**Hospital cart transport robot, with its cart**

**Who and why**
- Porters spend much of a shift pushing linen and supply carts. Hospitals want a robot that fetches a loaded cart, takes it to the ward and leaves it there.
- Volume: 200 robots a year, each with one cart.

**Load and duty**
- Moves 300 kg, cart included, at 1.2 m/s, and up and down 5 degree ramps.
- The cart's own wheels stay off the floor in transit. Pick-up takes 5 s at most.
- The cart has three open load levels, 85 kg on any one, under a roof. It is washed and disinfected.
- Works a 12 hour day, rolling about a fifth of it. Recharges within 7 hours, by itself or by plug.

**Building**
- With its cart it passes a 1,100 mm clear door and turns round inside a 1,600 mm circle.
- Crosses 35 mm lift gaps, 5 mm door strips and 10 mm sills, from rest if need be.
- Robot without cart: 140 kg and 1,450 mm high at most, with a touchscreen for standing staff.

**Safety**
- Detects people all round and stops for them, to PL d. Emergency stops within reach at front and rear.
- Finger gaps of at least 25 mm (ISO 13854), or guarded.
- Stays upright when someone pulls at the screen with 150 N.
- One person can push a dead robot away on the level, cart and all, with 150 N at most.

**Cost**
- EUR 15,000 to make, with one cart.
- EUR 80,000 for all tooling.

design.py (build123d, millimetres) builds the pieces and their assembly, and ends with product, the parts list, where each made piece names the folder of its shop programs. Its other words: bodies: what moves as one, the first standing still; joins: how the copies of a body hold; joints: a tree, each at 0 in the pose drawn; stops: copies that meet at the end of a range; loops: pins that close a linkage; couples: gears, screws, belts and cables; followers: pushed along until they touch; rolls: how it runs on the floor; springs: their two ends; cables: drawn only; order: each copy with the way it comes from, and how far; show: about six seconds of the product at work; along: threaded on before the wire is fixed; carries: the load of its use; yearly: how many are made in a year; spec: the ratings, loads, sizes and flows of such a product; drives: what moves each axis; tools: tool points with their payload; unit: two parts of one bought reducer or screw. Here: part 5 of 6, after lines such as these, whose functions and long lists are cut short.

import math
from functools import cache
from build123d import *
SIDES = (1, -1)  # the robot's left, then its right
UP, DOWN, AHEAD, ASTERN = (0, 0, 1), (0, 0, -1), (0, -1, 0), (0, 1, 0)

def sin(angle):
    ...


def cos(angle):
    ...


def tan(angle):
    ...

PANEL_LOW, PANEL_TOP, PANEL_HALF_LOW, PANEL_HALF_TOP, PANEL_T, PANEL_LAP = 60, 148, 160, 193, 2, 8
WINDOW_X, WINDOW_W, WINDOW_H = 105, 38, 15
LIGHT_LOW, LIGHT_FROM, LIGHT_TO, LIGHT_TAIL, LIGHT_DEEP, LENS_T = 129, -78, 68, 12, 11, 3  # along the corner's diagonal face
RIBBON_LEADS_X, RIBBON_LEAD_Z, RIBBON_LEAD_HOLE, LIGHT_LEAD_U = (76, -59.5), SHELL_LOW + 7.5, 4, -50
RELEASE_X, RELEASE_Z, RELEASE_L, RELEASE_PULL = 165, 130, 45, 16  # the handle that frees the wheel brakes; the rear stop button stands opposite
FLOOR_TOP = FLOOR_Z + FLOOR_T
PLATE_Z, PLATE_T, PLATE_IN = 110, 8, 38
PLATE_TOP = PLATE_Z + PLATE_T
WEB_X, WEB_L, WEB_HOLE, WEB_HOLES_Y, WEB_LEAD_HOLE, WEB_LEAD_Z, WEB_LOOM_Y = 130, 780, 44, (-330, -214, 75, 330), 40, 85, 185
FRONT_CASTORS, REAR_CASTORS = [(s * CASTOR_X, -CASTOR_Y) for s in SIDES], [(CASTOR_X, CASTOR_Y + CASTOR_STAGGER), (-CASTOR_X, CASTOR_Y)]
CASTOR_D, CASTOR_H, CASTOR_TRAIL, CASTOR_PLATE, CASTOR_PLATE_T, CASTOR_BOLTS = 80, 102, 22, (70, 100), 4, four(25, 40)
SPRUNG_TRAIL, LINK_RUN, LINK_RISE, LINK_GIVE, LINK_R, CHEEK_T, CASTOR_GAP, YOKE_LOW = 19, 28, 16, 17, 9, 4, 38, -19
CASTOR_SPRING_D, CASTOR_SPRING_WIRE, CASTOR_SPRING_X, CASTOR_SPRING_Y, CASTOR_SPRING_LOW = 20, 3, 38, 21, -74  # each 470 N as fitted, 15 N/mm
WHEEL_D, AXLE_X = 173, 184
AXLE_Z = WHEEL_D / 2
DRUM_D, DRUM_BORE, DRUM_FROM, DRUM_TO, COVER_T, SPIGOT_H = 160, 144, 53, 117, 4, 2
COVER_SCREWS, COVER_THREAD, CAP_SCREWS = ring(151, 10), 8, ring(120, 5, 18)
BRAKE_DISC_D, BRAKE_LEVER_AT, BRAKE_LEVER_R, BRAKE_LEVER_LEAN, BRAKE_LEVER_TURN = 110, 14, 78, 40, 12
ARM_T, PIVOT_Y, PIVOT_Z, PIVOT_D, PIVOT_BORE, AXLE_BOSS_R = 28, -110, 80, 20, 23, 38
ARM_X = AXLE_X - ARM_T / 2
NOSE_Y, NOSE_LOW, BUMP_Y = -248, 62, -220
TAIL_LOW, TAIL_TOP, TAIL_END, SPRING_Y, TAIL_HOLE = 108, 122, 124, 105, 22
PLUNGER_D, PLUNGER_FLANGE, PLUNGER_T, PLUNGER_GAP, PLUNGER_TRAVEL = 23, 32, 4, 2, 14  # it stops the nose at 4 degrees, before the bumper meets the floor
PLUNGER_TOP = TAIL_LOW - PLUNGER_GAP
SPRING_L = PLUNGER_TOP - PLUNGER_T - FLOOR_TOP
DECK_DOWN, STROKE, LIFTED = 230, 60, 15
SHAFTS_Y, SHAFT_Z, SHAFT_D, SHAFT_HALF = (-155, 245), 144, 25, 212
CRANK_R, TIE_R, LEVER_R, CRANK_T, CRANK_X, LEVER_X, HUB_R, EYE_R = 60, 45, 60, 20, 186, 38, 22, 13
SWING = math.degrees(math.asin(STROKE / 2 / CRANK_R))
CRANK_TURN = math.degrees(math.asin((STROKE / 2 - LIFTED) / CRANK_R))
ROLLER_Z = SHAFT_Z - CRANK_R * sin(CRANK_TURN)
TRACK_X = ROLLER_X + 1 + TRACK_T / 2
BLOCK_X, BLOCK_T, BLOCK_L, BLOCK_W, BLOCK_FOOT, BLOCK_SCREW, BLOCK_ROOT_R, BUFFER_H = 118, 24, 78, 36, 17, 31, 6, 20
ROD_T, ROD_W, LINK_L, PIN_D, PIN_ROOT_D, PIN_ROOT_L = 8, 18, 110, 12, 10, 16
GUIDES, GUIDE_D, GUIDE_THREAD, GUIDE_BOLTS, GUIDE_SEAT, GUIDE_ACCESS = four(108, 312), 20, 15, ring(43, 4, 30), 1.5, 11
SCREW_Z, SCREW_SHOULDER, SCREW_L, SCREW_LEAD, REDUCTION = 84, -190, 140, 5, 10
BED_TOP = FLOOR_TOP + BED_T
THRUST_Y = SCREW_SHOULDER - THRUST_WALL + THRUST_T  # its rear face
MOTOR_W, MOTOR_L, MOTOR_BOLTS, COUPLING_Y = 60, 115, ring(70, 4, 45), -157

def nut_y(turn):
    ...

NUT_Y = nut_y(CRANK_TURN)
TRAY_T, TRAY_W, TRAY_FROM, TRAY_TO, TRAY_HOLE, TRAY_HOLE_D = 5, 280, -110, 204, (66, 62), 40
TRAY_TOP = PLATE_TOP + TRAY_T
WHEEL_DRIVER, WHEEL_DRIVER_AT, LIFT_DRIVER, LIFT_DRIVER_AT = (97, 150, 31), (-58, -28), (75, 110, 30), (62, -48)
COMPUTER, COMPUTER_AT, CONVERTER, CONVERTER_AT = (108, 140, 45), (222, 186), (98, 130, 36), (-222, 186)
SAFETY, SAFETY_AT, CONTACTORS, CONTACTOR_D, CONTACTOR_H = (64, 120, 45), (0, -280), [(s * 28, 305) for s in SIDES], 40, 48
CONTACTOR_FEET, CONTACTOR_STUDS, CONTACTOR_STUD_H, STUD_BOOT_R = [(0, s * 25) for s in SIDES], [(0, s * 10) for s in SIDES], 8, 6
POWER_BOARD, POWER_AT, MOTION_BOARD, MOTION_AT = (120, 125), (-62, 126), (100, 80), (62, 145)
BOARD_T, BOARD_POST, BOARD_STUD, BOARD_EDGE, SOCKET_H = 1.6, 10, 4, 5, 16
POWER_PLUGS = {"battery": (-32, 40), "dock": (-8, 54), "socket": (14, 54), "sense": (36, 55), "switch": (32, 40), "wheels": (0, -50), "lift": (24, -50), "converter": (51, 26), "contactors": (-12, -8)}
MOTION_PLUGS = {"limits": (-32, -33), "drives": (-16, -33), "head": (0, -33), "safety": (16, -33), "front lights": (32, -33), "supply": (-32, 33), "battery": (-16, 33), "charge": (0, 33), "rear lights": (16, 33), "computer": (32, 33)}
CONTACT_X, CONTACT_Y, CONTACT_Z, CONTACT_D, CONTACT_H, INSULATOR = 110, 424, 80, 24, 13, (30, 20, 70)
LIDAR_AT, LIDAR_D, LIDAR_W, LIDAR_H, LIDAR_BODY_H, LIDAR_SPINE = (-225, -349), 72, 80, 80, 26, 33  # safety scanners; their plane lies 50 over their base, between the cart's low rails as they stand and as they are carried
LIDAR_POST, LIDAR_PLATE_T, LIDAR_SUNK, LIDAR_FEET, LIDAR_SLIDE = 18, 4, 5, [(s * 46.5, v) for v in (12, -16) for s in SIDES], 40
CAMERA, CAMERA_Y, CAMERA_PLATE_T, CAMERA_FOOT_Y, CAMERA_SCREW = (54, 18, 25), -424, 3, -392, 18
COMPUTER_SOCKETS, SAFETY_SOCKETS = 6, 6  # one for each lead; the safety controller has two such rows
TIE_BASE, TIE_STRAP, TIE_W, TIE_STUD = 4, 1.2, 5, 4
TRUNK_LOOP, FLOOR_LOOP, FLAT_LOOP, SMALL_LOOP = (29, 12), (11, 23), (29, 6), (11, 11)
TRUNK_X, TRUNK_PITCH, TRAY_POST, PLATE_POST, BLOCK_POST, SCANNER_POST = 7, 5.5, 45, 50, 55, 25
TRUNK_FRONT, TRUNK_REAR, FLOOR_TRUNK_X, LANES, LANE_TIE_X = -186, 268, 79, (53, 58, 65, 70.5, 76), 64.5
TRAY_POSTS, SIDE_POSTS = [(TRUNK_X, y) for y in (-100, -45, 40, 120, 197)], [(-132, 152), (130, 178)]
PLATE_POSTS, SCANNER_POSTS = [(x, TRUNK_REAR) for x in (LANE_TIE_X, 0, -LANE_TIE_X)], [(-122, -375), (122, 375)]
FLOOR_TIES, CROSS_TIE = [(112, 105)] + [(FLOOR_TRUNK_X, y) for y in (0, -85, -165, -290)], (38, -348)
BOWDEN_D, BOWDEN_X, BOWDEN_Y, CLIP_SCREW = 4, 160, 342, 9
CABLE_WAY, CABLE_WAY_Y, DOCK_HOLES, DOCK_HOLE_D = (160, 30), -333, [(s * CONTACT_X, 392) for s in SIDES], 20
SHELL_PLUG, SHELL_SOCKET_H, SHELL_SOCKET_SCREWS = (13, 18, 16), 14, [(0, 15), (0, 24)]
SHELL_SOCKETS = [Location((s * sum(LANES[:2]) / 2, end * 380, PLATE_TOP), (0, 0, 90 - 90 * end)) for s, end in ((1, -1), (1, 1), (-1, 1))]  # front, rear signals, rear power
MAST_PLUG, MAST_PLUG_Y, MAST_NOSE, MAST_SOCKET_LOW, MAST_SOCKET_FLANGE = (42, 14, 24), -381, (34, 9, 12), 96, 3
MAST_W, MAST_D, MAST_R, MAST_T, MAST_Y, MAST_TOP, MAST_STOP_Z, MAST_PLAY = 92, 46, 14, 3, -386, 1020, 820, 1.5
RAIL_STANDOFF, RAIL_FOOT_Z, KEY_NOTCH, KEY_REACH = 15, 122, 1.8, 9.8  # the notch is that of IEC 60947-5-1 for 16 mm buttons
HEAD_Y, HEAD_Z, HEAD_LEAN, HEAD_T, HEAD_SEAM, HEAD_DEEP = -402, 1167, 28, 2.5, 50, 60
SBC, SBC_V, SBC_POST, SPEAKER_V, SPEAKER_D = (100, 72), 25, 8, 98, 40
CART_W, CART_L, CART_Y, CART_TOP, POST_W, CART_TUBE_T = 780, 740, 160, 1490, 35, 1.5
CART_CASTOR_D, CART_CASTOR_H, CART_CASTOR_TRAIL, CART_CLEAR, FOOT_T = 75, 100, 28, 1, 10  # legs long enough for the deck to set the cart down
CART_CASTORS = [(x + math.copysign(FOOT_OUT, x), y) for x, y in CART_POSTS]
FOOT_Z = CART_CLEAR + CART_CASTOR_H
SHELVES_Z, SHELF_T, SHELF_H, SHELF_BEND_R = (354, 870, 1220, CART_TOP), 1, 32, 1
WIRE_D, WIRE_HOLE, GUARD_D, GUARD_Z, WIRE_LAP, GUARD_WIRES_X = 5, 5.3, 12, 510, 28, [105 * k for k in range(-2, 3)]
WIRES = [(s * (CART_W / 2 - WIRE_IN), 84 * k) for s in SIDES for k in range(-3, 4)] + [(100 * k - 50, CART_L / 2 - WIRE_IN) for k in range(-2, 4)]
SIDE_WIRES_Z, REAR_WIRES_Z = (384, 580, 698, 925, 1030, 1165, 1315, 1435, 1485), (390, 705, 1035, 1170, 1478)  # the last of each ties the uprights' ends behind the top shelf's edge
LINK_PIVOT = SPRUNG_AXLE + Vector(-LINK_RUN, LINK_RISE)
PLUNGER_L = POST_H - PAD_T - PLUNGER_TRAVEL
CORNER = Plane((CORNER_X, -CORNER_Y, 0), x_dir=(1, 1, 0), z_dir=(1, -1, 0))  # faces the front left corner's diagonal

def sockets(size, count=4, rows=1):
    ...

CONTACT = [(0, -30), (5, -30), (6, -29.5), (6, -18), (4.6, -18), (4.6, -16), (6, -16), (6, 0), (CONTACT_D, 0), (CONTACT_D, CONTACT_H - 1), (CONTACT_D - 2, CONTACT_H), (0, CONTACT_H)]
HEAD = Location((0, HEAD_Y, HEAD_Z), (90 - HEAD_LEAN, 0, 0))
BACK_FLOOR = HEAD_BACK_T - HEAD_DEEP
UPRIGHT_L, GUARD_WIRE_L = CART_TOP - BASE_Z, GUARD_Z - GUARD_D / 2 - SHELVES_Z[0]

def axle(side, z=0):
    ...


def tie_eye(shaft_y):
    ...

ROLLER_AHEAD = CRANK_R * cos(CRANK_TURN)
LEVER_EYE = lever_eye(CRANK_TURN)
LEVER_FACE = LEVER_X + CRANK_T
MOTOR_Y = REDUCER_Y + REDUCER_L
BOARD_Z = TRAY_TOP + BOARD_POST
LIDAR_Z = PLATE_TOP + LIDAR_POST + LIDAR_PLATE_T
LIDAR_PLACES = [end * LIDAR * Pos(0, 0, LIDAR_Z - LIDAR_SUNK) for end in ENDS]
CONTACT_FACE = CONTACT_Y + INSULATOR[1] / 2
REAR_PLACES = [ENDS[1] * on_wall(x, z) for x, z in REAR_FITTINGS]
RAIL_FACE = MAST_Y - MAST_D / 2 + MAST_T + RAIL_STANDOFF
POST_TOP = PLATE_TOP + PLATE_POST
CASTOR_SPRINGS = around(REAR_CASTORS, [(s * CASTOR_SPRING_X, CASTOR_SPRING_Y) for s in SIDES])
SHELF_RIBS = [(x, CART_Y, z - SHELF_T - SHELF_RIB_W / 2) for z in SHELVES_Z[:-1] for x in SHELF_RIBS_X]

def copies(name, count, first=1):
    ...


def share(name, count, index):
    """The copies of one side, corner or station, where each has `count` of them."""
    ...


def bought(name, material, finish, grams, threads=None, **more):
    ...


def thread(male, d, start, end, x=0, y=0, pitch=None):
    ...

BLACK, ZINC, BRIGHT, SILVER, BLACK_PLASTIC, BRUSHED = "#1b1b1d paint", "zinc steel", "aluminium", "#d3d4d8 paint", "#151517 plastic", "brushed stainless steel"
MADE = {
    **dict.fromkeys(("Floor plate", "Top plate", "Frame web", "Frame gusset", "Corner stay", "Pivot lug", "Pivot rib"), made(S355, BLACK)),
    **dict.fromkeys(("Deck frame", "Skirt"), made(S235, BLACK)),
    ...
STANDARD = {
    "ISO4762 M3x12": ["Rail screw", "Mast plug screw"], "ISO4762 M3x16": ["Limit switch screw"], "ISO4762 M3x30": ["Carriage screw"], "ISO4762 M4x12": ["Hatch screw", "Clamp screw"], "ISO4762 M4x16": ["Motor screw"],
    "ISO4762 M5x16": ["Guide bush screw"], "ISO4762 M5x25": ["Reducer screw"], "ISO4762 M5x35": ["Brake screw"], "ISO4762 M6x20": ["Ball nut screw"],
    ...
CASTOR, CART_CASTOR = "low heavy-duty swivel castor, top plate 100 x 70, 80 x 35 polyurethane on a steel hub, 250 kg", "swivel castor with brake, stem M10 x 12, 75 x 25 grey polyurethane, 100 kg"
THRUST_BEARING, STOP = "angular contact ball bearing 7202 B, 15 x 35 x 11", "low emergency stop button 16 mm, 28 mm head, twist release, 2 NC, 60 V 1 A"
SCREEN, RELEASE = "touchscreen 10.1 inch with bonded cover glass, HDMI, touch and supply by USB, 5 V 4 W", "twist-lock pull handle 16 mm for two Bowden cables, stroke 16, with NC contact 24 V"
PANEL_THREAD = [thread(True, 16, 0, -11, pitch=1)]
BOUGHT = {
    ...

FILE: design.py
    "Stop button": bought(STOP, "pa6", BLACK_PLASTIC, 10, PANEL_THREAD),
    "Stop button head": bought(STOP, "pa6", "#d0202a plastic", 6),
    "Stop button nut": bought("panel ring nut M16 x 1", "pa6", "grey plastic", 1, [thread(False, 16, 0, 4, pitch=1)]),
    "Stop legend": bought("self-adhesive yellow backing ring for a stop button, 38 x 21 x 0.5", "PVC", "#e8c018 plastic", 0.5),
    "Main switch": bought("latching push switch 16 mm, 60 V 5 A", "stainless steel", "stainless steel", 16, PANEL_THREAD),
    "Reset button": bought("momentary push switch 16 mm, 24 V 1 A", "stainless steel", "stainless steel", 16, PANEL_THREAD),
    "Charge socket": bought("circular socket GX16, plus, minus and pilot pole, 60 V 7 A", "zinc", "nickel", 14, PANEL_THREAD),
    "Panel nut": bought("hex lock nut M16x1, 19 across flats, 2.8 high", "brass", "nickel", 3, [thread(False, 16, 0, 2.8, pitch=1)]),
    "Ribbon switch": bought("pressure-sensitive ribbon switch 10 x 2, 24 V, with end resistor, 1150 long", "PVC", BLACK_PLASTIC, 35),
    "Display computer": bought("single-board computer 100 x 72, 24 V 8 W, Ethernet, HDMI, two USB ports 5 V 1.5 A, with heat sink", "FR4", "green", 110),
    "Speaker": bought("loudspeaker 40 mm, 8 ohm 1 W", "steel", ZINC, 12),
    "Screen glass": bought(SCREEN, "glass", "#08080a plastic", 45),
    "Screen": bought(SCREEN, "glass", "#bcd8f4 plastic", 300),
    "Chin camera": bought("stereo depth camera module, USB 5 V 1.5 W", "aluminium", BLACK_PLASTIC, 20),
    "Cart castor head": bought(CART_CASTOR, "zinc steel", "chrome", 90, [thread(True, 10, 0, 12)]),
    "Cart castor fork": bought(CART_CASTOR, "zinc steel", "chrome", 190),

    "Cart castor wheel": bought(CART_CASTOR, "polyurethane", "#55565a plastic", 120),
    **dict.fromkeys(("Post cap", "Bearer cap"), bought("ribbed plug for square tube 35 x 35 x 1.5", "LDPE", "#c4c6c8 plastic", 6)),
    "Bearer pad": bought("solid rubber strip 30 x 12, EPDM 70 Shore A, 500 long", "rubber EPDM", "black rubber", 216),
    "Corner rivet": bought("stainless blind rivet 4 x 8, dome, grip 2.5 to 4.5", "stainless steel", "stainless steel", 1.2, set=True),
    "Tote": bought("stacking tote 600 x 230 x 300", "PP", "#6c6c6e plastic", 1700, prop=True),
    "Linen box": bought("storage box 400 x 380 x 250", "PP", "#dde3f2 plastic", 1300, prop=True),
    "Bin": bought("bin 3 l", "PP", "#6f97c8 plastic", 300, prop=True),
    "Canister": bought("canister of cleaner 1.5 l", "HDPE", "#6f9bd0 plastic", 1600, prop=True),
    "Bottle": bought("bottle of hand rub 0.5 l", "HDPE", "#b4cad8 plastic", 480, prop=True),
    "Towels": bought("stack of towels", "fabric", "#eeeef6 fabric", 800, prop=True),
    "Sheets": bought("stack of sheets", "fabric", "#eeeef6 fabric", 2000, prop=True),
    "Scrubs": bought("stack of scrubs", "fabric", "#5b86b4 fabric", 1400, prop=True),
    "Gowns": bought("stack of gowns", "fabric", "#e2e2ee fabric", 1100, prop=True),
}
pieces = {
    **{name: {"folder": name.lower().replace(" ", "_"), **facts} for name, facts in MADE.items()},
    **{name: {"bought": size} for size, names in STANDARD.items() for name in names},
    **BOUGHT,
}
for name in ("Hub cap screw", "Harness rail screw", "Mast face screw"):
    pieces[name]["finish"] = "blackened steel"

SIDE_NAMES = {1: "left", 2: "right"}
SIDE_WAYS = {1: (1, 0, 0), 2: (-1, 0, 0)}
X = (1, 0, 0)


def back(way):
    return [-v for v in way]


def of(index, *names):
    return [f"{name}-{index}" for name in names]


CART = (copies("Cart post", 4) + copies("Post cap", 4) + copies("Cart foot", 4) + copies("End rail", 3) + copies("Side rail", 4) + copies("Spine", 2) + copies("Brace", 4) + copies("Shelf", 4) + copies("Upright wire", len(WIRES))
        + copies("Side wire", 2 * len(SIDE_WIRES_Z)) + copies("Rear wire", len(REAR_WIRES_Z)) + ["Front guard-1"] + copies("Side guard", 2) + copies("Bearer", 2) + copies("Bearer cap", 4) + copies("Bearer pad", 2)
        + copies("Shelf rib", len(SHELF_RIBS)) + copies("Guard wire", len(GUARD_WIRES_X)) + copies("Brace pad", 4) + copies("Corner plate", 8) + copies("Corner rivet", 8) + copies("Cart castor head", 4))
CRANKS = [f"{name}-{n}" for n in (1, 2) for name in ("Bell crank", "Right bell crank")]
LOADS = [of(1, "Tote", "Linen box"), of(1, "Bin", "Towels", "Sheets") + copies("Canister", 2) + copies("Bottle", 3), ["Scrubs-1"] + copies("Gowns", 2)]  # shelf by shelf
bodies = {"frame": ["Floor plate-1"]}
for i, side in SIDE_NAMES.items():
    bodies[f"{side} arm"] = (of(i, "Swing arm", "Wheel shaft", "Arm key", "Stator key", "Axle washer", "Axle nut", "Wheel stator", "Inboard bearing inner ring", "Outboard bearing inner ring", "Encoder board", "Wheel brake")
                             + of(i, "Axle spacer", "Bump pad", "Castor bracket", "Castor plate") + share("Castor bracket screw", 3, i) + share("Front castor screw", 4, i) + share("Pivot bush", 2, i) + share("Brake screw", 4, i))
    bodies[f"{side} brake lever"] = [f"Brake lever-{i}"]
    bodies[f"{side} wheel"] = (of(i, "Wheel drum", "Wheel rotor", "Tyre", "Inner cover", "Outer cover", "Hub cap", "Inboard bearing outer ring", "Outboard bearing outer ring", "Shaft seal", "Encoder magnet", "Brake disc", "Bearing circlip")
                               + share("Inner cover screw", len(COVER_SCREWS), i) + share("Outer cover screw", len(COVER_SCREWS), i) + share("Hub cap screw", 5, i))
    bodies[f"{side} tie rod"] = [f"Tie rod-{i}", f"Rod bush-{i}", f"Rod bush-{i + 2}"]
    bodies[f"{side} link"] = [f"Link-{i}", f"Rod bush-{i + 4}", f"Rod bush-{i + 6}"]
    bodies[f"{side} plunger"] = of(i, "Spring plunger", "Wheel spring")
    bodies[f"castor fork {i}"], bodies[f"castor wheel {i}"] = [f"Castor fork-{i}"], [f"Castor wheel-{i}"]
    bodies[f"castor fork {i + 2}"] = [f"Sprung castor fork-{i}"] + share("Castor spring", 2, i)
    bodies[f"{side} castor link"], bodies[f"castor wheel {i + 2}"] = [f"Sprung castor link-{i}"], [f"Sprung castor wheel-{i}"]
for i in range(1, 5):
    bodies[f"cart fork {i}"], bodies[f"cart wheel {i}"] = [f"Cart castor fork-{i}"], [f"Cart castor wheel-{i}"]
bodies["release handle"] = ["Release handle-1"]
for i, end in ((1, "front"), (2, "rear")):
    bodies[f"{end} shaft"] = [f"{end.title()} shaft-1"] + of(i, "Bell crank", "Right bell crank") + [copy for name in ("Crank key", "Shaft spacer", "Shaft circlip", "Cam follower", "Follower washer", "Rod pin", "Rod circlip") for copy in share(name, 2, i)]
bodies["front shaft"] += copies("Lever", 2) + copies("Lever key", 2) + copies("Lever set screw", 2) + share("Rod pin", 2, 3) + share("Rod circlip", 2, 3)
bodies["nut"] = ["Nut block-1", "Ball nut-1"] + copies("Carriage", 2) + copies("Ball nut screw", 4) + copies("Carriage screw", 8) + share("Rod pin", 2, 4) + share("Rod circlip", 2, 4)
bodies["screw"] = ["Ball screw-1", "Screw lock nut-1", "Coupling-1", "Reducer output-1"] + copies("Thrust bearing inner ring", 2) + copies("Clamp screw", 2)
bodies["lift rotor"] = ["Lift motor rotor-1", "Reducer input-1", "Clamp screw-3"]
bodies["deck"] = (["Deck-1", "Deck gate-1", "Deck frame-1"] + copies("Skirt", 2) + copies("Cam track", 4) + copies("Guide post", 4) + copies("Deck frame screw", 12) + copies("Stop washer", 4) + copies("Stop washer screw", 4)
                  + copies("Deck screw", 8) + copies("Gate screw", 2) + CART + sum(LOADS, []))


def joined(how, firsts, seconds):
    """Joins copy by copy; a single copy is joined to all of the others."""
    firsts, seconds = ([c] if isinstance(c, str) else c for c in (firsts, seconds))
    count = max(len(firsts), len(seconds))
    return [[firsts[k * len(firsts) // count], seconds[k * len(seconds) // count], how] for k in range(count)]


def pair(name):
    return copies(name, 2)


SHELLS = ["Front shell-1", "Rear shell-1"]
UPSTANDS = pair("Frame web") + pair("Frame gusset") + pair("Corner stay") + copies("Pivot rib", 4)
MESHES = [*[(share("Upright wire", 7, i), share("Side wire", len(SIDE_WIRES_Z), i) + [f"Side guard-{i}"]) for i in SIDE_NAMES], (copies("Upright wire", 6, 15), copies("Rear wire", len(REAR_WIRES_Z)))]
joins = [
    # MIG fillets on the frame and the deck frame
    *joined("weld", UPSTANDS + copies("Pivot lug", 4), "Floor plate-1"),
    *joined("weld", UPSTANDS, "Top plate-1"),
    *joined("weld", pair("Frame gusset"), pair("Frame web")),
    *joined("weld", copies("Pivot rib", 4), pair("Frame web")),
    *[[lug, rib, "weld"] for i in SIDE_NAMES for lug in share("Pivot lug", 2, i) for rib in share("Pivot rib", 2, i)],
    *joined("weld", pair("Skirt"), "Deck frame-1"),
    *joined("press", copies("Pivot bush", 4), pair("Swing arm")),
    *joined("press", pair("Wheel stator"), pair("Wheel shaft")),
    *joined("press", pair("Inboard bearing outer ring"), pair("Inner cover")),
    *joined("press", pair("Outboard bearing outer ring"), pair("Outer cover")),
    *joined("press", pair("Shaft seal"), pair("Inner cover")),
    *joined("glue", pair("Wheel rotor"), pair("Wheel drum")),
    *joined("overmould", pair("Tyre"), pair("Wheel drum")),
    *joined("glue", pair("Encoder board"), pair("Wheel shaft")),
    *joined("glue", pair("Encoder magnet"), pair("Outer cover")),
    *joined("glue", pair("Droop pad"), "Floor plate-1"),
    *joined("clamp", "Coupling-1", ["Ball screw-1", "Reducer output-1"]),
    *joined("clamp", "Reducer input-1", "Lift motor rotor-1"),
    *joined("snap", pair("Pivot circlip"), pair("Pivot pin")),
    *joined("press", copies("Block dowel", 8), "Top plate-1"),
    *joined("press", copies("Shaft bush", 8), copies("Shaft block", 4)),
    *joined("press", copies("Rod pin", 6), CRANKS + pair("Lever")),
    *joined("press", share("Rod pin", 2, 4), "Nut block-1"),
    *joined("press", copies("Rod bush", 8), pair("Tie rod") * 2 + pair("Link") * 2),
    *joined("glue", "Front panel-1", ["Front shell-1", *pair("Camera cover")]),
    *joined("glue", "Mast window-1", "Mast-1"),
    *joined("glue", pair("Pinch pad"), pair("Lidar")),
    *joined("glue", "Stop legend-1", SHELLS[1]),
    *[join for hand in ("Left", "Right") for join in joined("glue", pair(f"{hand} light housing"), SHELLS) + joined("glue", pair(f"{hand} light lens"), pair(f"{hand} light housing")) + joined("glue", f"{hand} bezel-1", SHELLS[0])],
    *joined("glue", copies("LED strip", 4), [f"{hand} light housing-{i}" for i in (1, 2) for hand in ("Left", "Right")]),
    *joined("glue", pair("Ribbon switch"), SHELLS),
    *joined("glue", pair("Bumper"), SHELLS),
    *joined("press", copies("Head insert", 4), "Head shell-1"),
    *joined("glue", ["Screen glass-1", "Chin camera-1"], "Head shell-1"),
    *joined("glue", "Speaker-1", "Head back-1"),
    # TIG on the cart
    *joined("weld", copies("Cart foot", 4), copies("Cart post", 4)),
    *[join for rail, posts in (("End rail-1", (1, 2)), ("End rail-2", (3, 4)), ("End rail-3", (3, 4)), ("Side rail-1", (1, 3)), ("Side rail-2", (2, 4)), ("Side rail-3", (1, 3)), ("Side rail-4", (2, 4)),
                               ("Front guard-1", (1, 2)), ("Side guard-1", (1, 3)), ("Side guard-2", (2, 4)), *[(shelf, (1, 2, 3, 4)) for shelf in copies("Shelf", 4)],
                               *[(wire, (i, i + 2)) for i in (1, 2) for wire in share("Side wire", len(SIDE_WIRES_Z), i)], *[(wire, (3, 4)) for wire in copies("Rear wire", len(REAR_WIRES_Z))])
      for join in joined("weld", rail, [f"Cart post-{k}" for k in posts])],
    *joined("weld", pair("Spine") * 2, pair("End rail")),
    *joined("weld", pair("Spine") * 2, pair("Bearer")),
    *joined("weld", copies("Brace", 4), copies("Cart post", 4)),
    *joined("weld", copies("Brace", 4), copies("Brace pad", 4)),
    *joined("weld", copies("Brace pad", 4), ["End rail-1", "End rail-1", "Side rail-1", "Side rail-2"]),
    *joined("weld", copies("Shelf rib", len(SHELF_RIBS)), copies("Shelf", 3)),
    *[[wire, bar, "weld"] for wire in copies("Guard wire", len(GUARD_WIRES_X)) for bar in ("Shelf-1", "Front guard-1")],
    # the cage is welded at every crossing
    *[[upright, crossing, "weld"] for uprights, wires in MESHES for upright in uprights for crossing in wires],
    *joined("weld", copies("Upright wire", 14), pair("Side rail")),
    *joined("weld", copies("Upright wire", 6, 15), "End rail-2"),
    *[join for shelf, load in zip(copies("Shelf", 3), LOADS) for join in joined("rests", load, shelf)],
    *joined("press", copies("Post cap", 4), copies("Cart post", 4)),
    *joined("press", copies("Bearer cap", 4), pair("Bearer")),
    *joined("glue", pair("Bearer pad"), pair("Bearer")),
    *joined("rests", pair("Bearer pad"), "Deck-1"),
]


def hinge(name, on, moves, place, axis, **more):
    return {"name": name, "type": "hinge", "on": on, "moves": moves, "at": list(place), "axis": list(axis), **more}


def meets(y, z, level):
    """How far a swing arm turns until its point (y, z) comes down to a level."""
    reach = math.copysign(math.hypot(y - PIVOT_Y, z - PIVOT_Z), y - PIVOT_Y)
    return round(math.degrees(math.asin((level - PIVOT_Z) / reach) - math.asin((z - PIVOT_Z) / reach)), 2)


BUMP, DROOP = meets(BUMP_Y - 10, NOSE_LOW - BUFFER_H, FLOOR_TOP), meets(SPRING_Y + PLUNGER_FLANGE / 2, TAIL_LOW, PLUNGER_TOP - PLUNGER_TRAVEL)
REAR_WAYS = [tuple(place.z_axis.direction) for place in REAR_PLACES]
joints = [{"name": "lift", "type": "slide", "on": "frame", "moves": "deck", "at": [*GUIDES[0], PLATE_TOP + 21], "axis": UP, "range": [-LIFTED, STROKE - LIFTED]},
          hinge("front shaft", "frame", "front shaft", (0, SHAFTS_Y[0], SHAFT_Z), X),
          hinge("rear shaft", "frame", "rear shaft", (0, SHAFTS_Y[1], SHAFT_Z), X),
          {"name": "nut", "type": "slide", "on": "frame", "moves": "nut", "at": [0, NUT_Y, SCREW_Z], "axis": AHEAD, "range": [NUT_Y - nut_y(SWING), NUT_Y - nut_y(-SWING)]},
          hinge("screw", "frame", "screw", (0, THRUST_Y - 11, SCREW_Z), ASTERN),
          hinge("lift rotor", "frame", "lift rotor", (0, MOTOR_Y + 30, SCREW_Z), ASTERN),
          # pulled out and twisted, it holds both wheel brakes open, with or without power; the robot can then be pushed with about 90 N, cart and all
          {"name": "brake release", "type": "slide", "on": "frame", "moves": "release handle", "at": list(REAR_PLACES[2].position), "axis": REAR_WAYS[2], "range": [0, RELEASE_PULL], "holds_by": of(1, "Release handle", "Release barrel")}]
loops = [{"between": ["deck", "front shaft"], "type": "slot", "at": [TRACK_X, SHAFTS_Y[0] - ROLLER_AHEAD, ROLLER_Z], "axis": X, "along": ASTERN},
         {"between": ["deck", "rear shaft"], "type": "slot", "at": [TRACK_X, SHAFTS_Y[1] - ROLLER_AHEAD, ROLLER_Z], "axis": X, "along": ASTERN}]
stops = [{"joint": "lift", "at": -LIFTED, "between": ["Deck frame-1", "Rest pad-1"]}, {"joint": "lift", "at": STROKE - LIFTED, "between": ["Stop washer-1", "Top plate-1"]}]
stops += [{"joint": "brake release", "at": end, "between": of(1, "Release handle", "Release barrel")} for end in (0, RELEASE_PULL)]
springs, followers = [], []
for (i, side), s in zip(SIDE_NAMES.items(), SIDES):
    tie_x, link_x = s * (CRANK_X - 1 - ROD_T / 2), s * (LEVER_FACE + 1 + ROD_T / 2)
    joints += [hinge(f"{side} suspension", "frame", f"{side} arm", (s * ARM_X, PIVOT_Y, PIVOT_Z), X, range=[DROOP, BUMP]),
               {"name": f"{side} plunger", "type": "slide", "on": "frame", "moves": f"{side} plunger", "at": [s * ARM_X, SPRING_Y, PLUNGER_TOP - PLUNGER_L / 2], "axis": DOWN, "range": [0, PLUNGER_TRAVEL]},
               hinge(f"{side} wheel", f"{side} arm", f"{side} wheel", (s * (AXLE_X + (DRUM_FROM + DRUM_TO) / 2), 0, AXLE_Z), X),
               hinge(f"{side} brake lever", f"{side} arm", f"{side} brake lever", (s * (AXLE_X + BRAKE_LEVER_AT), 0, AXLE_Z), back(X)),
               hinge(f"{side} tie rod", "front shaft", f"{side} tie rod", (tie_x, *tie_eye(SHAFTS_Y[0])), X),
               hinge(f"{side} link", "front shaft", f"{side} link", (link_x, *LEVER_EYE), X)]
    loops += [{"between": [f"{side} tie rod", "rear shaft"], "at": [tie_x, *tie_eye(SHAFTS_Y[1])], "axis": X}, {"between": [f"{side} link", "nut"], "at": [link_x, NUT_Y, SCREW_Z], "axis": X}]
    stops += [{"joint": f"{side} suspension", "at": BUMP, "between": [f"Bump pad-{i}", "Floor plate-1"]}, {"joint": f"{side} suspension", "at": DROOP, "between": of(i, "Swing arm", "Spring plunger")},
              {"joint": f"{side} plunger", "at": 0, "between": of(i, "Spring plunger", "Spring post")}, {"joint": f"{side} plunger", "at": PLUNGER_TRAVEL, "between": of(i, "Spring plunger", "Droop pad")}]
    followers.append({"joint": f"{side} plunger", "between": of(i, "Spring plunger", "Swing arm"), "toward": -1})
    springs.append({"copy": f"Wheel spring-{i}", "from": ["frame", [s * ARM_X, SPRING_Y, FLOOR_TOP]], "to": [f"{side} plunger", [s * ARM_X, SPRING_Y, FLOOR_TOP + SPRING_L]]})
for (i, side), (x, y), (rear_x, rear_y) in zip(SIDE_NAMES.items(), FRONT_CASTORS, REAR_CASTORS):
    fork, link = f"castor fork {i + 2}", f"{side} castor link"
    joints += [hinge(f"castor swivel {i}", f"{side} arm", f"castor fork {i}", (x, y, CASTOR_H - 14), UP), hinge(f"castor wheel {i}", f"castor fork {i}", f"castor wheel {i}", (x, y + CASTOR_TRAIL, CASTOR_D / 2), X),
               hinge(f"castor swivel {i + 2}", "frame", fork, (rear_x, rear_y, PLATE_Z - 14), UP), hinge(link, fork, link, (rear_x, rear_y + LINK_PIVOT.X, PLATE_Z + LINK_PIVOT.Y), X, range=[0, LINK_GIVE]),
               hinge(f"castor wheel {i + 2}", link, f"castor wheel {i + 2}", (rear_x, rear_y + SPRUNG_TRAIL, CASTOR_D / 2), X)]
    stops += [{"joint": link, "at": end, "between": of(i, "Sprung castor link", "Sprung castor fork")} for end in (0, LINK_GIVE)]
    springs += [{"copy": copy, "from": [link, [*place, PLATE_Z + CASTOR_SPRING_LOW]], "to": [fork, [*place, PLATE_Z + YOKE_LOW]]} for copy, place in zip(share("Castor spring", 2, i), CASTOR_SPRINGS[2 * i - 2:])]
for i, (x, y) in enumerate(CART_CASTORS, 1):
    joints += [hinge(f"cart swivel {i}", "deck", f"cart fork {i}", (x, y, FOOT_Z - 14), UP), hinge(f"cart wheel {i}", f"cart fork {i}", f"cart wheel {i}", (x, y + CART_CASTOR_TRAIL, CART_CLEAR + CART_CASTOR_D / 2), X)]


def put(names, way=None, travel=40):
    names = [names] if isinstance(names, str) else names
    return {"put": names, **({"from": list(way), "travel": travel} if way else {})}


def group(name, *steps):
    return {"group": name, "steps": list(steps)}


def wheel_steps(i):
    """A rocker with its hub motor and castor. The drum is led over the stator on two long studs, which the last two cover screws replace."""
    out, inward = SIDE_WAYS[i], back(SIDE_WAYS[i])
    return [
        group(f"inner cover {i}", put(f"Inner cover-{i}"), put(f"Shaft seal-{i}", out), put(of(i, "Inboard bearing inner ring", "Inboard bearing outer ring"), out), put(f"Bearing circlip-{i}", out)),
        group(f"outer cover {i}", put(f"Outer cover-{i}"), put(f"Encoder magnet-{i}", inward), put(of(i, "Outboard bearing inner ring", "Outboard bearing outer ring"), inward)),
        group(f"drum {i}", put(f"Wheel drum-{i}"), put(f"Tyre-{i}", out, 70), put(f"Wheel rotor-{i}", inward, 70)),
        group(f"arm {i}", put(f"Swing arm-{i}"), put(f"Pivot bush-{2 * i - 1}", X), put(f"Pivot bush-{2 * i}", back(X)), put(f"Bump pad-{i}", DOWN)),
        group(f"castor {i}", put(f"Castor bracket-{i}"), put(of(i, "Castor plate", "Castor fork", "Castor wheel"), DOWN), put(share("Front castor screw", 4, i), DOWN, 100)),
        group(f"wheel {i}", put(f"Wheel shaft-{i}"), put(f"Stator key-{i}", UP), put(f"Wheel stator-{i}", out, 70), put(f"Encoder board-{i}", out), put(f"@inner cover {i}", inward, 110), put(f"@drum {i}", out, 80),
              put(share("Inner cover screw", len(COVER_SCREWS), i), inward), put(f"@outer cover {i}", out), put(share("Outer cover screw", len(COVER_SCREWS), i), out), put(f"Hub cap-{i}", out), put(share("Hub cap screw", 5, i), out),
              put(of(i, "Wheel brake", "Brake disc", "Brake lever"), inward, 90), put(f"Axle spacer-{i}", inward, 90), put(f"Arm key-{i}", UP), put(f"@arm {i}", inward, 60), put(share("Brake screw", 4, i), inward, 50), put(f"Axle washer-{i}", inward), put(f"Axle nut-{i}", inward)),
        group(f"strut {i}", put(f"Spring post-{i}"), put(f"Spring plunger-{i}", DOWN, 80), put(f"Wheel spring-{i}", DOWN, 80)),
        group(f"pivot {i}", put(f"Pivot pin-{i}"), put(f"Pivot shim-{i}", inward, 60)),
        put(f"Droop pad-{i}", UP), put(f"@strut {i}", UP, 100), put(f"Spring post screw-{i}", DOWN),
        put(f"@wheel {i}", UP, 200), put(f"@pivot {i}", out, 70), put(f"Pivot circlip-{i}", inward, 6), put(f"@castor {i}", UP, 130), put(share("Castor bracket screw", 3, i), UP)]


def shaft_steps(n, end):
    """A cross shaft with its blocks and cranks; the first also has the levers."""
    steps, blocks = [put(f"{end} shaft-1")], []
    for i, out in SIDE_WAYS.items():
        k = 2 * (n - 1) + i
        if n == 1:
            blocks.append(group(f"lever {i}", put(f"Lever-{i}"), put(f"Rod pin-{4 + i}", out)))
            steps += [put(f"Lever key-{i}", KEY_WAY), put(f"@lever {i}", out, 190), put(f"Lever set screw-{i}", KEY_WAY)]
        blocks += [group(f"block {k}", put(f"Shaft block-{k}"), put(f"Shaft bush-{2 * k - 1}", X), put(f"Shaft bush-{2 * k}", back(X)), put(f"Rest pad-{k}", UP)),
                   group(f"crank {k}", put(CRANKS[k - 1]), put(f"Rod pin-{k}", back(out)))]
        steps += [put(f"@block {k}", out, 120), put(f"Shaft spacer-{k}", out, 90), put(f"Crank key-{k}", KEY_WAY), put(f"@crank {k}", out), put(f"Shaft circlip-{k}", out, 10)]
    return [*blocks, group(f"{end} shaft", *steps), put(f"@{end} shaft", UP, 150), put(share("Block screw", 4, n), UP)]


def rod_steps(name, i, first_bush, way):
    bushes = [f"Rod bush-{first_bush + i + k}" for k in (0, 2)]
    return [group(f"{name} {i}", put(f"{name}-{i}"), put(bushes, back(way))), put(f"@{name} {i}", way, 16), put([b.replace("bush", "circlip") for b in bushes], way, 6)]


def shell_steps(n, name, extras):
    """A shell with its lights and bumper, let down over the scanner and pushed home; n = 2 is the rear one."""
    k, steps = SIDES[n - 1], [put(f"{name}-1")]
    groups = []
    for j, (hand, s) in enumerate(zip(("Left", "Right"), SIDES)):
        out = (k * s, -k, 0)
        groups.append(group(f"{hand} light {n}", put(f"{hand} light housing-{n}"), put(f"LED strip-{2 * n - 1 + j}", out), put(f"{hand} light lens-{n}", out)))
        steps.append(put(f"@{hand} light {n}", back(out)))
    return [*groups, group(name, *steps, *extras, put(f"Ribbon switch-{n}", (0, -k, 0), 380), put(f"Bumper-{n}", (0, -k, 0), 380)), {"put": [f"@{name}"], "path": [[0, -k * LIDAR_SLIDE, 0], [0, 0, 55], [0, -k * 380, 0]]}]


def stop_steps(i, out):
    return [put(of(i, "Stop button", "Stop button head"), out), put(f"Stop button nut-{i}", back(out), 50 if i == 3 else 30)]


KEY_WAY = (0, -sin(CRANK_TURN), cos(CRANK_TURN))
FACING = (0, -cos(HEAD_LEAN), sin(HEAD_LEAN))
order = [
    put("Floor plate-1"), put(pair("Frame web"), UP), put(pair("Frame gusset") + pair("Corner stay"), UP, 90), put(copies("Pivot lug", 4), UP), put(copies("Pivot rib", 4), UP, 90), put("Top plate-1", UP),
    put(["Web grommet-1", "Web grommet-3"], X), put("Web grommet-2", back(X)), put(pair("Dock grommet") + copies("Block dowel", 8), UP),
    *[step for i in (1, 2) for step in (put(of(i, "Sprung castor plate", "Sprung castor fork", "Sprung castor link", "Sprung castor wheel") + share("Castor spring", 2, i), DOWN, 120), put(share("Castor screw", 4, i), DOWN, 100))],
    put(copies("Tall tie", 3, 2), UP), *[{"put": [f"Tall tie-{k}"], "path": [[0, 0, 8], aside, [0, 0, 100]]} for k, aside in ((1, [-30, 0, 0]), (5, [0, 70, 0]))], put("Small tie-5", UP),
    *wheel_steps(1), *wheel_steps(2),
    group("thrust block", put("Thrust block-1"), *[put(of(k, "Thrust bearing inner ring", "Thrust bearing outer ring"), ASTERN) for k in (1, 2)], put("Thrust cap-1", ASTERN), put(copies("Thrust cap screw", 4), ASTERN)),
    group("nut block", put("Nut block-1"), put("Rod pin-7", X), put("Rod pin-8", back(X))),
    group("screw", put(["Ball screw-1", "Ball nut-1"]), put("@nut block", AHEAD, 130), put(copies("Ball nut screw", 4), ASTERN), put("@thrust block", ASTERN, 70), put("Screw lock nut-1", ASTERN), put("Coupling-1", ASTERN), put("Clamp screw-1", UP)),
    group("gear motor", put("Reducer bracket-1"), put(of(1, "Reducer case", "Reducer output", "Reducer input"), ASTERN, 50), put(copies("Reducer screw", 4), AHEAD), put(of(1, "Lift motor", "Lift motor rotor"), ASTERN), put(copies("Motor screw", 4), ASTERN, 120), put("Clamp screw-3", UP)),
    group("lift drive", put("Drive bed-1"), *[put(of(i, "Profile rail", "Carriage"), UP) for i in (1, 2)], put([f"Rail screw-{k}" for k in (1, 3, 4, 6)], UP),
          {**put(["Rail screw-2", "Rail screw-5"], UP), "aside": dict.fromkeys(pair("Carriage"), [0, 16, 0])}, put(pair("Limit switch"), UP), put(copies("Limit switch screw", 4), UP),
          put("@screw", UP, 80), put(copies("Carriage screw", 8), UP, 60), put(copies("Stand screw", 6), DOWN), put("@gear motor", ASTERN), put(copies("Stand screw", 2, 7), DOWN), put("Clamp screw-2", UP)),
    {"put": ["@lift drive"], "path": [[0, 100, 0], [0, 0, 120]]}, put(copies("Bed screw", 6), DOWN),
    put(pair("Battery slide"), ASTERN, 340), put("Battery plug-1", UP, 100),
    *[step for i in (1, 2) for step in (group(f"contact {i}", put(f"Insulator-{i}"), put(f"Charging contact-{i}", ASTERN), put(f"Contact nut-{i}", AHEAD)), put(f"@contact {i}", ASTERN, 60))],
    put(copies("Floor screw", 10), DOWN), put(["Navigation computer-1", "Converter-1"], UP, 100), put(copies("Unit screw", 8), UP),
    *shaft_steps(1, "Front"), *shaft_steps(2, "Rear"),
    *[step for i, out in SIDE_WAYS.items() for step in rod_steps("Link", i, 4, out) + rod_steps("Tie rod", i, 0, back(out))],
    group("tray", put("Electronics tray-1"), put("Grommet-1", UP), put(["Wheel driver-1", "Lift driver-1"], UP), put(copies("Driver screw", 8), UP), put(copies("Board standoff", 8), UP), put(["Power board-1", "Motion board-1"], UP), put(copies("Board screw", 8), UP),
          put(copies("Tray tie post", 7), UP), put(copies("Trunk tie", 5) + pair("Small tie"), UP), put(copies("Tall tie", 2, 6), DOWN)),
    put("@tray", UP, 100), put(copies("Tray screw", 6), UP),
    put(["Safety controller-1", *pair("Contactor")], UP), put(copies("Safety screw", 8), UP),
    put(copies("Plate tie post", 3) + ["Block tie post-1"] + pair("Scanner tie post") + copies("Flat tie", 6), UP), put(copies("Trunk tie", 4, 6) + copies("Small tie", 2, 3), UP),
    put(copies("Bowden clip", 3) + copies("Shell socket", 3), UP), put(copies("Clip screw", 3) + copies("Socket screw", 6), UP), put("Mast socket-1", DOWN, 100), put(copies("Socket screw", 2, 7), DOWN, 100),
    put(copies("Guide bush", 4), UP), put(copies("Lidar standoff", 8), UP), put(pair("Lidar plate"), UP), put(copies("Lidar plate screw", 8), UP),
    put(pair("Lidar"), UP, 50), put(copies("Lidar screw", 8), UP, 50), put(pair("Pinch pad"), UP),
    *[step for i in (1, 2) for step in (group(f"camera {i}", put(f"Camera plate-{i}"), put(f"Depth camera-{i}", UP), put(share("Camera screw", 2, i), DOWN)), put(f"@camera {i}", UP))],
    put(copies("Camera plate screw", 4), UP),
    group("deck frame", put("Deck frame-1"), put("Skirt-1", AHEAD, 380), put("Skirt-2", ASTERN, 380), put(copies("Cam track", 4) + copies("Guide post", 4), DOWN, 80), put(copies("Deck frame screw", 12), UP)),
    put("@deck frame", UP, 180), put(copies("Guide bush screw", 16), UP, 130),
    *[put([f"{name}-{k}" for k in (i, i + 2)], out) for name in ("Follower washer", "Cam follower") for i, out in SIDE_WAYS.items()], put(copies("Stop washer", 4), DOWN, 60), put(copies("Stop washer screw", 4), DOWN, 70),
    put(pair("Wheel arch"), UP, 170), put(copies("Arch screw", 8), UP), put(copies("Shell post", 8), UP),
    group("front panel", put("Front panel-1"), put(pair("Camera cover"), ASTERN)),
    *shell_steps(1, "Front shell", [put("@front panel", ASTERN), put("Left bezel-1", (-1, 1, 0)), put("Right bezel-1", (1, 1, 0)), *stop_steps(1, (1, -1, 0)), *stop_steps(2, (-1, -1, 0))]),
    *shell_steps(2, "Rear shell", [step for k, (names, way) in enumerate(zip((["Main switch-1"], ["Charge socket-1"], of(1, "Release barrel", "Release handle")), REAR_WAYS), 1) for step in (put(names, way, 50), put(f"Panel nut-{k}", back(way), 50))]
                 + [put("Stop legend-1", REAR_WAYS[3]), *stop_steps(4, REAR_WAYS[3])]),
    put(copies("Shell plug", 3), UP, 60),
    put(copies("Rim post", 4) + copies("Rim spacer", 4), UP), put(pair("Rim cover"), UP, 80), put(copies("Rim screw", 4) + copies("Low rim screw", 4), UP),
    group("head shell", put("Head shell-1"), put(copies("Head insert", 4), back(FACING)), put("Chin camera-1", back(FACING), 50), put(["Screen glass-1", "Screen-1"], FACING)),
    group("harness rail", put("Harness rail-1"), put(copies("Harness standoff", 3), AHEAD), put("Mast plug-1", ASTERN), put(pair("Mast plug screw"), ASTERN)),
    group("service lid", put("Service lid-1"), put("Reset button-1", ASTERN), put("Panel nut-4", AHEAD), *stop_steps(5, ASTERN)),
    group("mast", put("Mast-1"), put("@harness rail", DOWN, 260), put(copies("Harness rail screw", 3), AHEAD),
          put("Mast window-1", ASTERN, 50), *stop_steps(3, AHEAD), put("@service lid", ASTERN), put(copies("Service lid screw", 4), ASTERN), put("Neck-1", UP, 90), put(pair("Mast face screw"), AHEAD),
          put("Head back-1", FACING), put(copies("Neck screw", 4), FACING), put(["Display computer-1", "Speaker-1"], FACING), put(copies("Computer screw", 4), FACING), put("@head shell", FACING, 60), put(copies("Head screw", 4), back(FACING), 60)),
    put("@mast", UP, 140), put(copies("Mast screw", 4), DOWN, 120),
    {"put": ["Deck-1"], "path": [[0, 0, 2], [0, 900, 0]]}, put(copies("Deck screw", 8), UP), put("Deck gate-1", AHEAD), put(pair("Gate screw"), UP),
    put("Battery-1", ASTERN, 360), put("Rear hatch-1", ASTERN, 50), put(pair("Hatch screw"), ASTERN, 50),
    *[group(f"shelf {k}", put(f"Shelf-{k}"), *[{**put(rib, DOWN), "turn": {"at": list(place), "axis": UP, "angle": 12}} for rib, place in zip(share("Shelf rib", 3, k), SHELF_RIBS[3 * k - 3:])]) for k in (1, 2, 3)],
    group("cart", put(copies("Cart post", 4)), put(copies("End rail", 2) + copies("Side rail", 2), UP, 1200), put(pair("Spine"), UP), put(copies("Brace pad", 4), DOWN), put(copies("Brace", 4), DOWN, 200), put(copies("Cart foot", 4), DOWN),
          put("End rail-3", ASTERN), put("Side rail-3", X), put("Side rail-4", back(X)), *[put(f"@shelf {k}", UP, CART_TOP + 40 - z) for k, z in enumerate(SHELVES_Z[:3], 1)],
          put(copies("Upright wire", len(WIRES)), UP, UPRIGHT_L + 10), put(share("Side wire", len(SIDE_WIRES_Z), 1) + ["Side guard-1"], back(X)), put(share("Side wire", len(SIDE_WIRES_Z), 2) + ["Side guard-2"], X),
          put(copies("Rear wire", len(REAR_WIRES_Z)), X, CART_W + 10), put("Shelf-4", UP), put("Front guard-1", AHEAD), put(copies("Guard wire", len(GUARD_WIRES_X)), AHEAD), put(pair("Bearer"), DOWN),
          *[put(share(name, 4, k), way) for name in ("Corner plate", "Corner rivet") for k, way in ((1, AHEAD), (2, ASTERN))],
          put(copies("Post cap", 4), UP), put(["Bearer cap-1", "Bearer cap-3"], X), put(["Bearer cap-2", "Bearer cap-4"], back(X)), put(pair("Bearer pad"), DOWN),
          *[put(of(i, "Cart castor head", "Cart castor fork", "Cart castor wheel"), DOWN) for i in range(1, 5)],
          *[{"put": load, "path": [[0, 0, lift], [0, -700, 0]]} for load, lift in zip(LOADS, (170, 5, 5))]),
    {"put": ["@cart"], "path": [[0, 0, 15], [0, 800, 0]]},
]


LOWER, UPPER = (POST_TOP + TIE_BASE + (TRUNK_LOOP[1] + k * TRUNK_PITCH) / 2 for k in (-1, 1))  # the trunk's two rows
UNDER, OVER, LANE_Z, FLOOR_ROW = LOWER - 10, UPPER + 8, PLATE_TOP + TIE_BASE + FLAT_LOOP[1] / 2, FLOOR_TOP + TIE_BASE + 3
LOOM_Z, LOOM_PITCH, SCANNER_Z, CAMERA_LEAD_Z = WEB_LEAD_Z - 1.5, 5, PLATE_TOP + SCANNER_POST + TIE_BASE + TRUNK_PITCH / 2, 131
SOCKET_FACE, HARNESS_Y = SHELL_SOCKETS[1].position.Y - SHELL_PLUG[1] / 2, RAIL_FACE + MAST_T + 3.5


def cable(d, colour, *corners, bodies=("frame",), bend=3.2):
    """A lead along straight runs, bent round each corner to so many diameters; its first points lie on the bodies that are named."""
    corners = [Vector(*corner) for corner in corners]
    runs = [(b - a).normalized() for a, b in zip(corners, corners[1:])]
    points, r = [(corners[0], runs[0])], bend * d
    for corner, into, out in zip(corners[1:], runs, runs[1:]):
        half = into.get_angle(out) / 2
        if half > 0.1:
            points += [(corner - into * r * tan(half), into), (corner + (out - into).normalized() * r * (1 / cos(half) - 1), (into + out).normalized()), (corner + out * r * tan(half), out)]
    points.append((corners[-1], runs[-1]))
    through = [[bodies[min(k, len(bodies) - 1)], [round(v, 1) for v in place], [round(v, 3) for v in way]] for k, (place, way) in enumerate(points)]
    return {"d": d, "finish": f"{colour} rubber", "through": through}


def twin(d, *corners):
    """Two wires side by side."""
    return [cable(d, colour, *[Vector(*corner) + Vector(1, 1, 1) * (s * 0.4 * d) for corner in corners]) for s, colour in zip(SIDES, ("red", "black"))]


def plug(board_at, plugs, name):
    return Vector(*board_at, BOARD_Z + BOARD_T) + Vector(*plugs[name])


def power(name):
    return plug(POWER_AT, POWER_PLUGS, name)


def motion(name):
    return plug(MOTION_AT, MOTION_PLUGS, name)


def unit_sockets(size, place, z, turn, *pattern):
    return [(Location((*place, z), (0, 0, turn)) * Pos(x, y, SOCKET_H)).position for x, y in sockets(size, *pattern)]


def up_from(end, z, dx=0, dy=0):
    """Out of a socket, up to the height at which the lead runs."""
    return [end + Vector(dx, dy), (end.X + dx, end.Y + dy, z)]


def down_to(end, z, dx=0, dy=0):
    return up_from(end, z, dx, dy)[::-1]


def drop(x, y, *heights):
    return [(x, y, z) for z in heights]


def along(x, z, *places):
    return [(x, y, z) for y in places]


def points_on(place, *points):
    return [(place * Pos(*point)).position for point in points]


def in_head(*points):
    return points_on(HEAD, *points)


def trunk(lane, z, *places):
    """One of the five lanes of the trunk on the posts, counted from the right."""
    return along(TRUNK_X + (lane - 2) * TRUNK_PITCH, z, *places)


def floor_trunk(column, row, *places, x=FLOOR_TRUNK_X):
    """The trunk on the floor has an inner (-1) and an outer (1) column of four rows."""
    return along(x + column * TRUNK_PITCH / 2, FLOOR_ROW + row * TRUNK_PITCH, *places)


def from_safety(socket, lane, z, to):
    """Up out of the safety controller, and astern along the trunk."""
    return up_from(SAFETY_PORTS[socket], z) + trunk(lane, z, TRUNK_FRONT - 14, to)


def astern(x, z, start, end=SOCKET_FACE):
    """Over the rear shaft, down behind its tie, and flat under the skirt's end."""
    return [(x, start, z), *drop(x, TRUNK_REAR + 24, z, LANE_Z), (x, end, LANE_Z)]


def ahead(x, y=CABLE_WAY_Y + 3, end=SOCKET_FACE):
    """Flat under the skirt's front end."""
    return along(x, LANE_Z, y, -end)

def to_scanner(k, z):
    """On from a lane, through a post's tie, into a scanner's side; k = -1 is the front one."""
    x, y = SCANNER_POSTS[k > 0]
    return [(x - k * 13, y, z), *points_on(LIDAR_PLACES[k > 0], *[(-LIDAR_W / 2 - out, -12, z - LIDAR_Z + LIDAR_SUNK) for out in (9, 0)])]


def from_computer(socket, column, row):
    """Through the web, past the battery, and into the floor trunk."""
    port, z, (x, y) = COMPUTER_PORTS[socket], LOOM_Z + socket * LOOM_PITCH, FLOOR_TIES[0]
    past_battery = floor_trunk(column, row, y + 20, y - 20, x=x)
    return up_from(port, z) + along(156, z, port.Y + 16, WEB_LOOM_Y) + [(past_battery[0][0], WEB_LOOM_Y, z)] + past_battery + floor_trunk(column, row, 20)


def over_the_side(socket, x, y, z):
    """From the computer up the outside of the web, and in through the side post's tie."""
    port, level = COMPUTER_PORTS[socket], LOOM_Z + socket * LOOM_PITCH
    return [*up_from(port, level), (x, port.Y, level), *drop(x, y, level, z)]


def through_tray(start, z, dx, dy, column, row):
    """From the motion board down through the tray's grommet, and into the floor trunk."""
    lane = floor_trunk(column, row, 20)
    return up_from(start, z) + drop(TRAY_HOLE[0] + dx, TRAY_HOLE[1] + dy, z, lane[0][2]) + lane


def across_floor(column, row, x):
    """Round the lift drive's front end."""
    y = CROSS_TIE[1] - column * TRUNK_PITCH / 2
    return floor_trunk(column, row, y) + [(x, y, FLOOR_ROW + row * TRUNK_PITCH)]


def to_mast_socket(x, z):
    return drop(x, MAST_PLUG_Y, z, MAST_SOCKET_LOW)


def up_the_mast(x, z):
    return drop(x, HARNESS_Y, RAIL_FOOT_Z + MAST_PLUG[2], z)


def from_plug(k, dx, z, out):
    """Out of a shell's plug, toward the shell's wall."""
    x, y, _ = SHELL_SOCKETS[k].position
    return along(x + dx, z, *[y + math.copysign(SHELL_PLUG[1] / 2 + reach, y) for reach in (0, out)])


def into_side(place, depth):
    """Where a lead from the robot's middle enters the side of a fitting on the rear wall."""
    centre = (place * Pos(0, 0, -depth)).position
    return centre - Vector(math.copysign(7.5, centre.X), 0)


def at_corner(side, end, *points):
    """Points (along the corner's face, height, outward) at any of the four corners."""
    return [(side * p.X, -end * p.Y, p.Z) for p in map(CORNER.from_local_coords, points)]


def light_lead(side, end):
    z = (LIGHT_LOW + PANEL_TOP) / 2
    return from_plug(end > 0, side, 146, 12) + [(LANES[0] + 2.5 + side, end * 414, 160), *at_corner(side, end, (-84, 160, 76), (LIGHT_LEAD_U, z, 103), (LIGHT_LEAD_U, z, 115.5))]


def release_cable(s, side):
    """The Bowden cable from one brake's lever to the handle, where its nipple hooks in."""
    x, z, low = s * (AXLE_X + BRAKE_LEVER_AT), AXLE_Z + BRAKE_LEVER_R, PLATE_TOP + BOWDEN_D / 2 + 0.2
    eye = (axle(s) * Rot(0, 0, s * BRAKE_LEVER_LEAN) * Pos(BRAKE_LEVER_R, -5 * s, BRAKE_LEVER_AT)).position
    handle = points_on(REAR_PLACES[2], *[(0, s * 2.6, 5 - RELEASE_L - out) for out in (20, 0)])
    across_rear = [(BOWDEN_X, BOWDEN_Y, low), (-150, BOWDEN_Y, low)] if s > 0 else [(-BOWDEN_X, 320, low)]
    lead = cable(BOWDEN_D, "black", eye, (x, -18, z), (x, 110, z), (s * BOWDEN_X, 180, low), *across_rear, *handle, bodies=(f"{side} brake lever",) + (f"{side} arm",) * 3 + ("frame",), bend=6)
    lead["through"][-1][0] = "release handle"
    return lead


WHEEL_PORTS, LIFT_PORTS = unit_sockets(WHEEL_DRIVER, WHEEL_DRIVER_AT, TRAY_TOP, 0), unit_sockets(LIFT_DRIVER, LIFT_DRIVER_AT, TRAY_TOP, 180)
COMPUTER_PORTS, CONVERTER_PORTS = unit_sockets(COMPUTER, COMPUTER_AT, FLOOR_TOP, -90, COMPUTER_SOCKETS), unit_sockets(CONVERTER, CONVERTER_AT, FLOOR_TOP, -90)
SAFETY_PORTS = unit_sockets(SAFETY, SAFETY_AT, PLATE_TOP, 90, SAFETY_SOCKETS, 2)  # the rear row from the left, then the front row
HEAD_PORT = (SBC_V - SBC[1] / 2, BACK_FLOOR + SBC_POST + 5)
STUD_Y, LIMIT_LEAD_Z, BOOT_Z = CONTACT_FACE + CONTACT[0][1], BED_TOP + 7, PLATE_TOP + CONTACTOR_H + CONTACTOR_STUD_H / 2

# Supply rails
#   48 V, battery, 40 A at most, fused 30 A on the power board; charged at 4 A from the dock's contacts or the socket, each through an ideal diode (0.2 W), and a 10 A fuse: under six hours with the robot awake
#   48 V drives, 30 A, from the power board through the two contactors in series (2 x 6 mm2) and back: wheel driver (2 x 4 mm2), lift driver (fused 10 A, 2 x 1.5 mm2)
#   24 V, 8 A, converter (fed through the main switch, fused 5 A), to the motion board, where each branch has its own fuse under the rating of its plug:
#     safety controller with scanners, contactors and brakes 4 A, computer 2.5 A, head 1.5 A, drivers' logic 1 A, each pair of lights 0.5 A, limit switches 0.25 A
#   5 V, 0.5 A and 3.3 V on the motion board; 5 V USB from the navigation computer for two cameras, and from the display computer for the screen (0.8 A) and the chin camera
# Motors and sensors
#   each hub motor, with its thermistor: one channel of the wheel driver, 10 A rated, 25 A peak, 3 x 2.5 mm2 and 2 x 0.14 mm2 in an 8 mm sheath through the shaft; its brake: that channel's output
#   each wheel encoder has two sensors: one lead goes to the wheel driver, the other to the safety controller
#   lift motor and its brake: lift driver, 4 x 1 mm2 and 2 x 0.5 mm2; its encoder: a lead to the same driver; both drivers hang on the motion board's lead for CAN and logic supply, so they go on counting through a stop
#   two limit switches: inputs of the motion board; four LED strips: two of its outputs
#   the battery's gauge (charge, current, cell temperature): motion board, by CAN; the voltages of dock and socket and the socket's pilot pole: three of its inputs, by the power board's sense lead
#   two scanners (Ethernet), two depth cameras (USB) and the head (Ethernet): navigation computer; screen (HDMI and USB), chin camera and speaker: display computer
# Stopping
#   the safety controller reads both scanners' safe outputs, both wheels' speeds, five stop buttons (two channels each, the mast's two in series), two bumper ribbons and the release handle's contact; each pinch pad acts through its scanner
#   it also needs a 24 V pulse train from the motion board, which stops if that board hangs, or while a charger's plug is in the socket
#   any of these makes it drop both contactors, both drivers' safe-torque-off inputs and the brakes' 24 V; after all but a scanner's stop it stays off until the reset button is pressed with both mirror contacts closed
cables = [
    # 48 V and 24 V
    cable(7, "red", (-55, 107, 72), (-94, 107, 72), *drop(-94, 211, 72, 180), *down_to(power("battery"), 180)),
    cable(7, "red", *up_from(power("wheels"), 178), *down_to(WHEEL_PORTS[3], 178)),
    cable(5, "red", *up_from(power("lift"), OVER), *down_to(LIFT_PORTS[0], OVER)),
    *[cable(5, "red", *up_from(power("contactors"), LOWER, s * 3.6), *trunk(lane, LOWER, 140 - 6 * s, 210), *along(s * 11, LOWER, 250, 278), (s * 24, 290.5, BOOT_Z + 1)) for s, lane in ((-1, 0), (1, 1))],
    cable(5, "red", *[(x - math.copysign(STUD_BOOT_R, x), y + CONTACTOR_STUDS[0][1], BOOT_Z) for x, y in CONTACTORS]),
    *[cable(3.5, colour, *start, *astern(s * LANES[2], LOWER, 250, 396), *drop(*DOCK_HOLES[s < 0], 138, CONTACT_Z), (s * CONTACT_X, STUD_Y, CONTACT_Z))
      for s, colour, start in ((-1, "red", up_from(power("dock"), LOWER, -2.5)), (1, "black", [*up_from(power("dock"), UNDER, 2.5), *trunk(4, UNDER, 160), *trunk(4, LOWER, 186, 208)]))],
    *[cable(4, "black", *up_from(power(name), LOWER), *astern(-x, LOWER, 240)) for name, x in zip(("switch", "socket"), LANES)],
    cable(4.5, "red", *up_from(power("converter"), LOWER), *drop(-153, 149, LOWER, 100), *down_to(CONVERTER_PORTS[3], 100)),
    cable(4.5, "red", *up_from(CONVERTER_PORTS[2], 106), *drop(-159, 154.5, 106, UPPER), (-110, 154.5, UPPER), (-30, 160, OVER), *down_to(motion("supply"), OVER)),
    # the safety controller, astern
    *[cable(3, "yellow", *from_safety(socket, lane, UPPER, 210), *along(s * 5.5, UPPER, 250, 285), (s * 14, CONTACTORS[0][1], PLATE_TOP + CONTACTOR_H)) for s, socket, lane in ((-1, 3, 0), (1, 9, 1))],
    cable(5, "yellow", *from_safety(8, 2, UPPER, 212), *astern(LANES[1], UPPER, 240)),
    cable(4, "yellow", *from_safety(7, 3, UPPER, 208), *astern(LANES[3], UPPER, 238, 384), *to_scanner(1, SCANNER_Z + TRUNK_PITCH)),
    cable(4, "grey", *from_safety(2, 2, LOWER, 75), *down_to(motion("safety"), LOWER)),
    cable(4, "yellow", *from_safety(1, 3, LOWER, -92), *down_to(LIFT_PORTS[3], LOWER, 0, 4)),
    cable(4, "yellow", *from_safety(4, 1, LOWER, -36), *down_to(WHEEL_PORTS[2], LOWER, 0, -6)),
    # and ahead
    cable(5, "yellow", *up_from(SAFETY_PORTS[6], 160), (LANES[1], CABLE_WAY_Y - 2, 160), *ahead(LANES[1], CABLE_WAY_Y - 2)),
    cable(4, "yellow", *up_from(SAFETY_PORTS[11], 155), (-LANES[3], CABLE_WAY_Y + 3, 155), *ahead(-LANES[3], end=384), *to_scanner(-1, SCANNER_Z + TRUNK_PITCH)),
    cable(4, "yellow", *up_from(SAFETY_PORTS[10], 155), *drop(-20, CABLE_WAY_Y - 4, 155, 76), *to_mast_socket(0, 76)),
    *[cable(2, "yellow", *points_on(place, *drop(0, -LIDAR_SPINE - 2.1, LIDAR_H, 37.2))) for place in LIDAR_PLACES],
    # the motion board
    cable(4, "violet", *up_from(motion("drives"), UPPER), *trunk(4, UPPER, 60, -2), *down_to(LIFT_PORTS[1], UPPER, 0, 4)),
    cable(4, "violet", *up_from(LIFT_PORTS[1], UNDER, 0, -4), *down_to(WHEEL_PORTS[2], UNDER, 0, 4)),
    cable(3, "violet", (55, 107, 72), (74, 107, 72), *drop(74, 70, 72, 156), (54, 120, 156), *down_to(motion("battery"), 156)),
    cable(3, "grey", *up_from(power("sense"), 158), (30, 187, 158), *down_to(motion("charge"), 158)),
    *[cable(3, "grey", *through_tray(motion("limits") + Vector(dx, 0), z, *hole, -1, row), *floor_trunk(-1, row, y), (8, y, LIMIT_LEAD_Z)) for dx, z, hole, row, y in ((-2, 156, (-8, 5), 3, -201), (2, 160, (-3, 9), 2, -329))],
    cable(4, "grey", *through_tray(motion("front lights"), UNDER, 10, -3, 1, 3), *floor_trunk(1, 3, -322), *ahead(LANES[0])),
    cable(4, "grey", *up_from(motion("rear lights"), OVER), (LANES[0], 236, OVER), *astern(LANES[0], UPPER, 256)),
    cable(5, "red", *through_tray(motion("head"), UNDER, 3, 3, -1, 0), *across_floor(-1, 0, -16), *to_mast_socket(-16, FLOOR_ROW)),
    # the lift motor
    cable(6, "orange", (MOTOR_W / 2, 56, SCREW_Z), *drop(57, 56, SCREW_Z, UNDER), (50, -30, UNDER), *down_to(LIFT_PORTS[2], UNDER)),
    cable(4, "green", (MOTOR_W / 2, 46, SCREW_Z), *drop(65, 50, SCREW_Z, UNDER), (60, -50, UNDER), *down_to(LIFT_PORTS[3], UNDER, 0, -4)),
    # the navigation computer
    cable(5, "blue", *from_computer(0, 1, 0), *across_floor(1, 0, 16), *to_mast_socket(16, FLOOR_ROW + 6)),
    *[cable(4, "black", *start, *ahead(s * x, end=392), *along(s * WINDOW_X, CAMERA_LEAD_Z, -394, CAMERA_Y + CAMERA[1] / 2))
      for s, x, start in ((1, LANES[4], from_computer(3, 1, 2) + floor_trunk(1, 2, -330)), (-1, LANES[2], from_computer(1, -1, 1) + across_floor(-1, 1, -LANES[2]) + [(-LANES[2], -330, 90)]))],
    cable(5, "blue", *from_computer(2, 1, 1), *across_floor(1, 1, -LANES[4]), (-LANES[4], -330, 90), *ahead(-LANES[4], end=386), *to_scanner(-1, SCANNER_Z)),
    cable(5, "violet", *over_the_side(4, 151, SIDE_POSTS[1][1] - 2.5, LOWER), *down_to(motion("computer"), LOWER)),
    cable(5, "blue", *over_the_side(5, 156, SIDE_POSTS[1][1] + 2.5, UPPER - 0.5), (98, SIDE_POSTS[1][1] + 2.5, UPPER - 0.5), *astern(LANES[4], UPPER, 215, 386), *to_scanner(1, SCANNER_Z)),
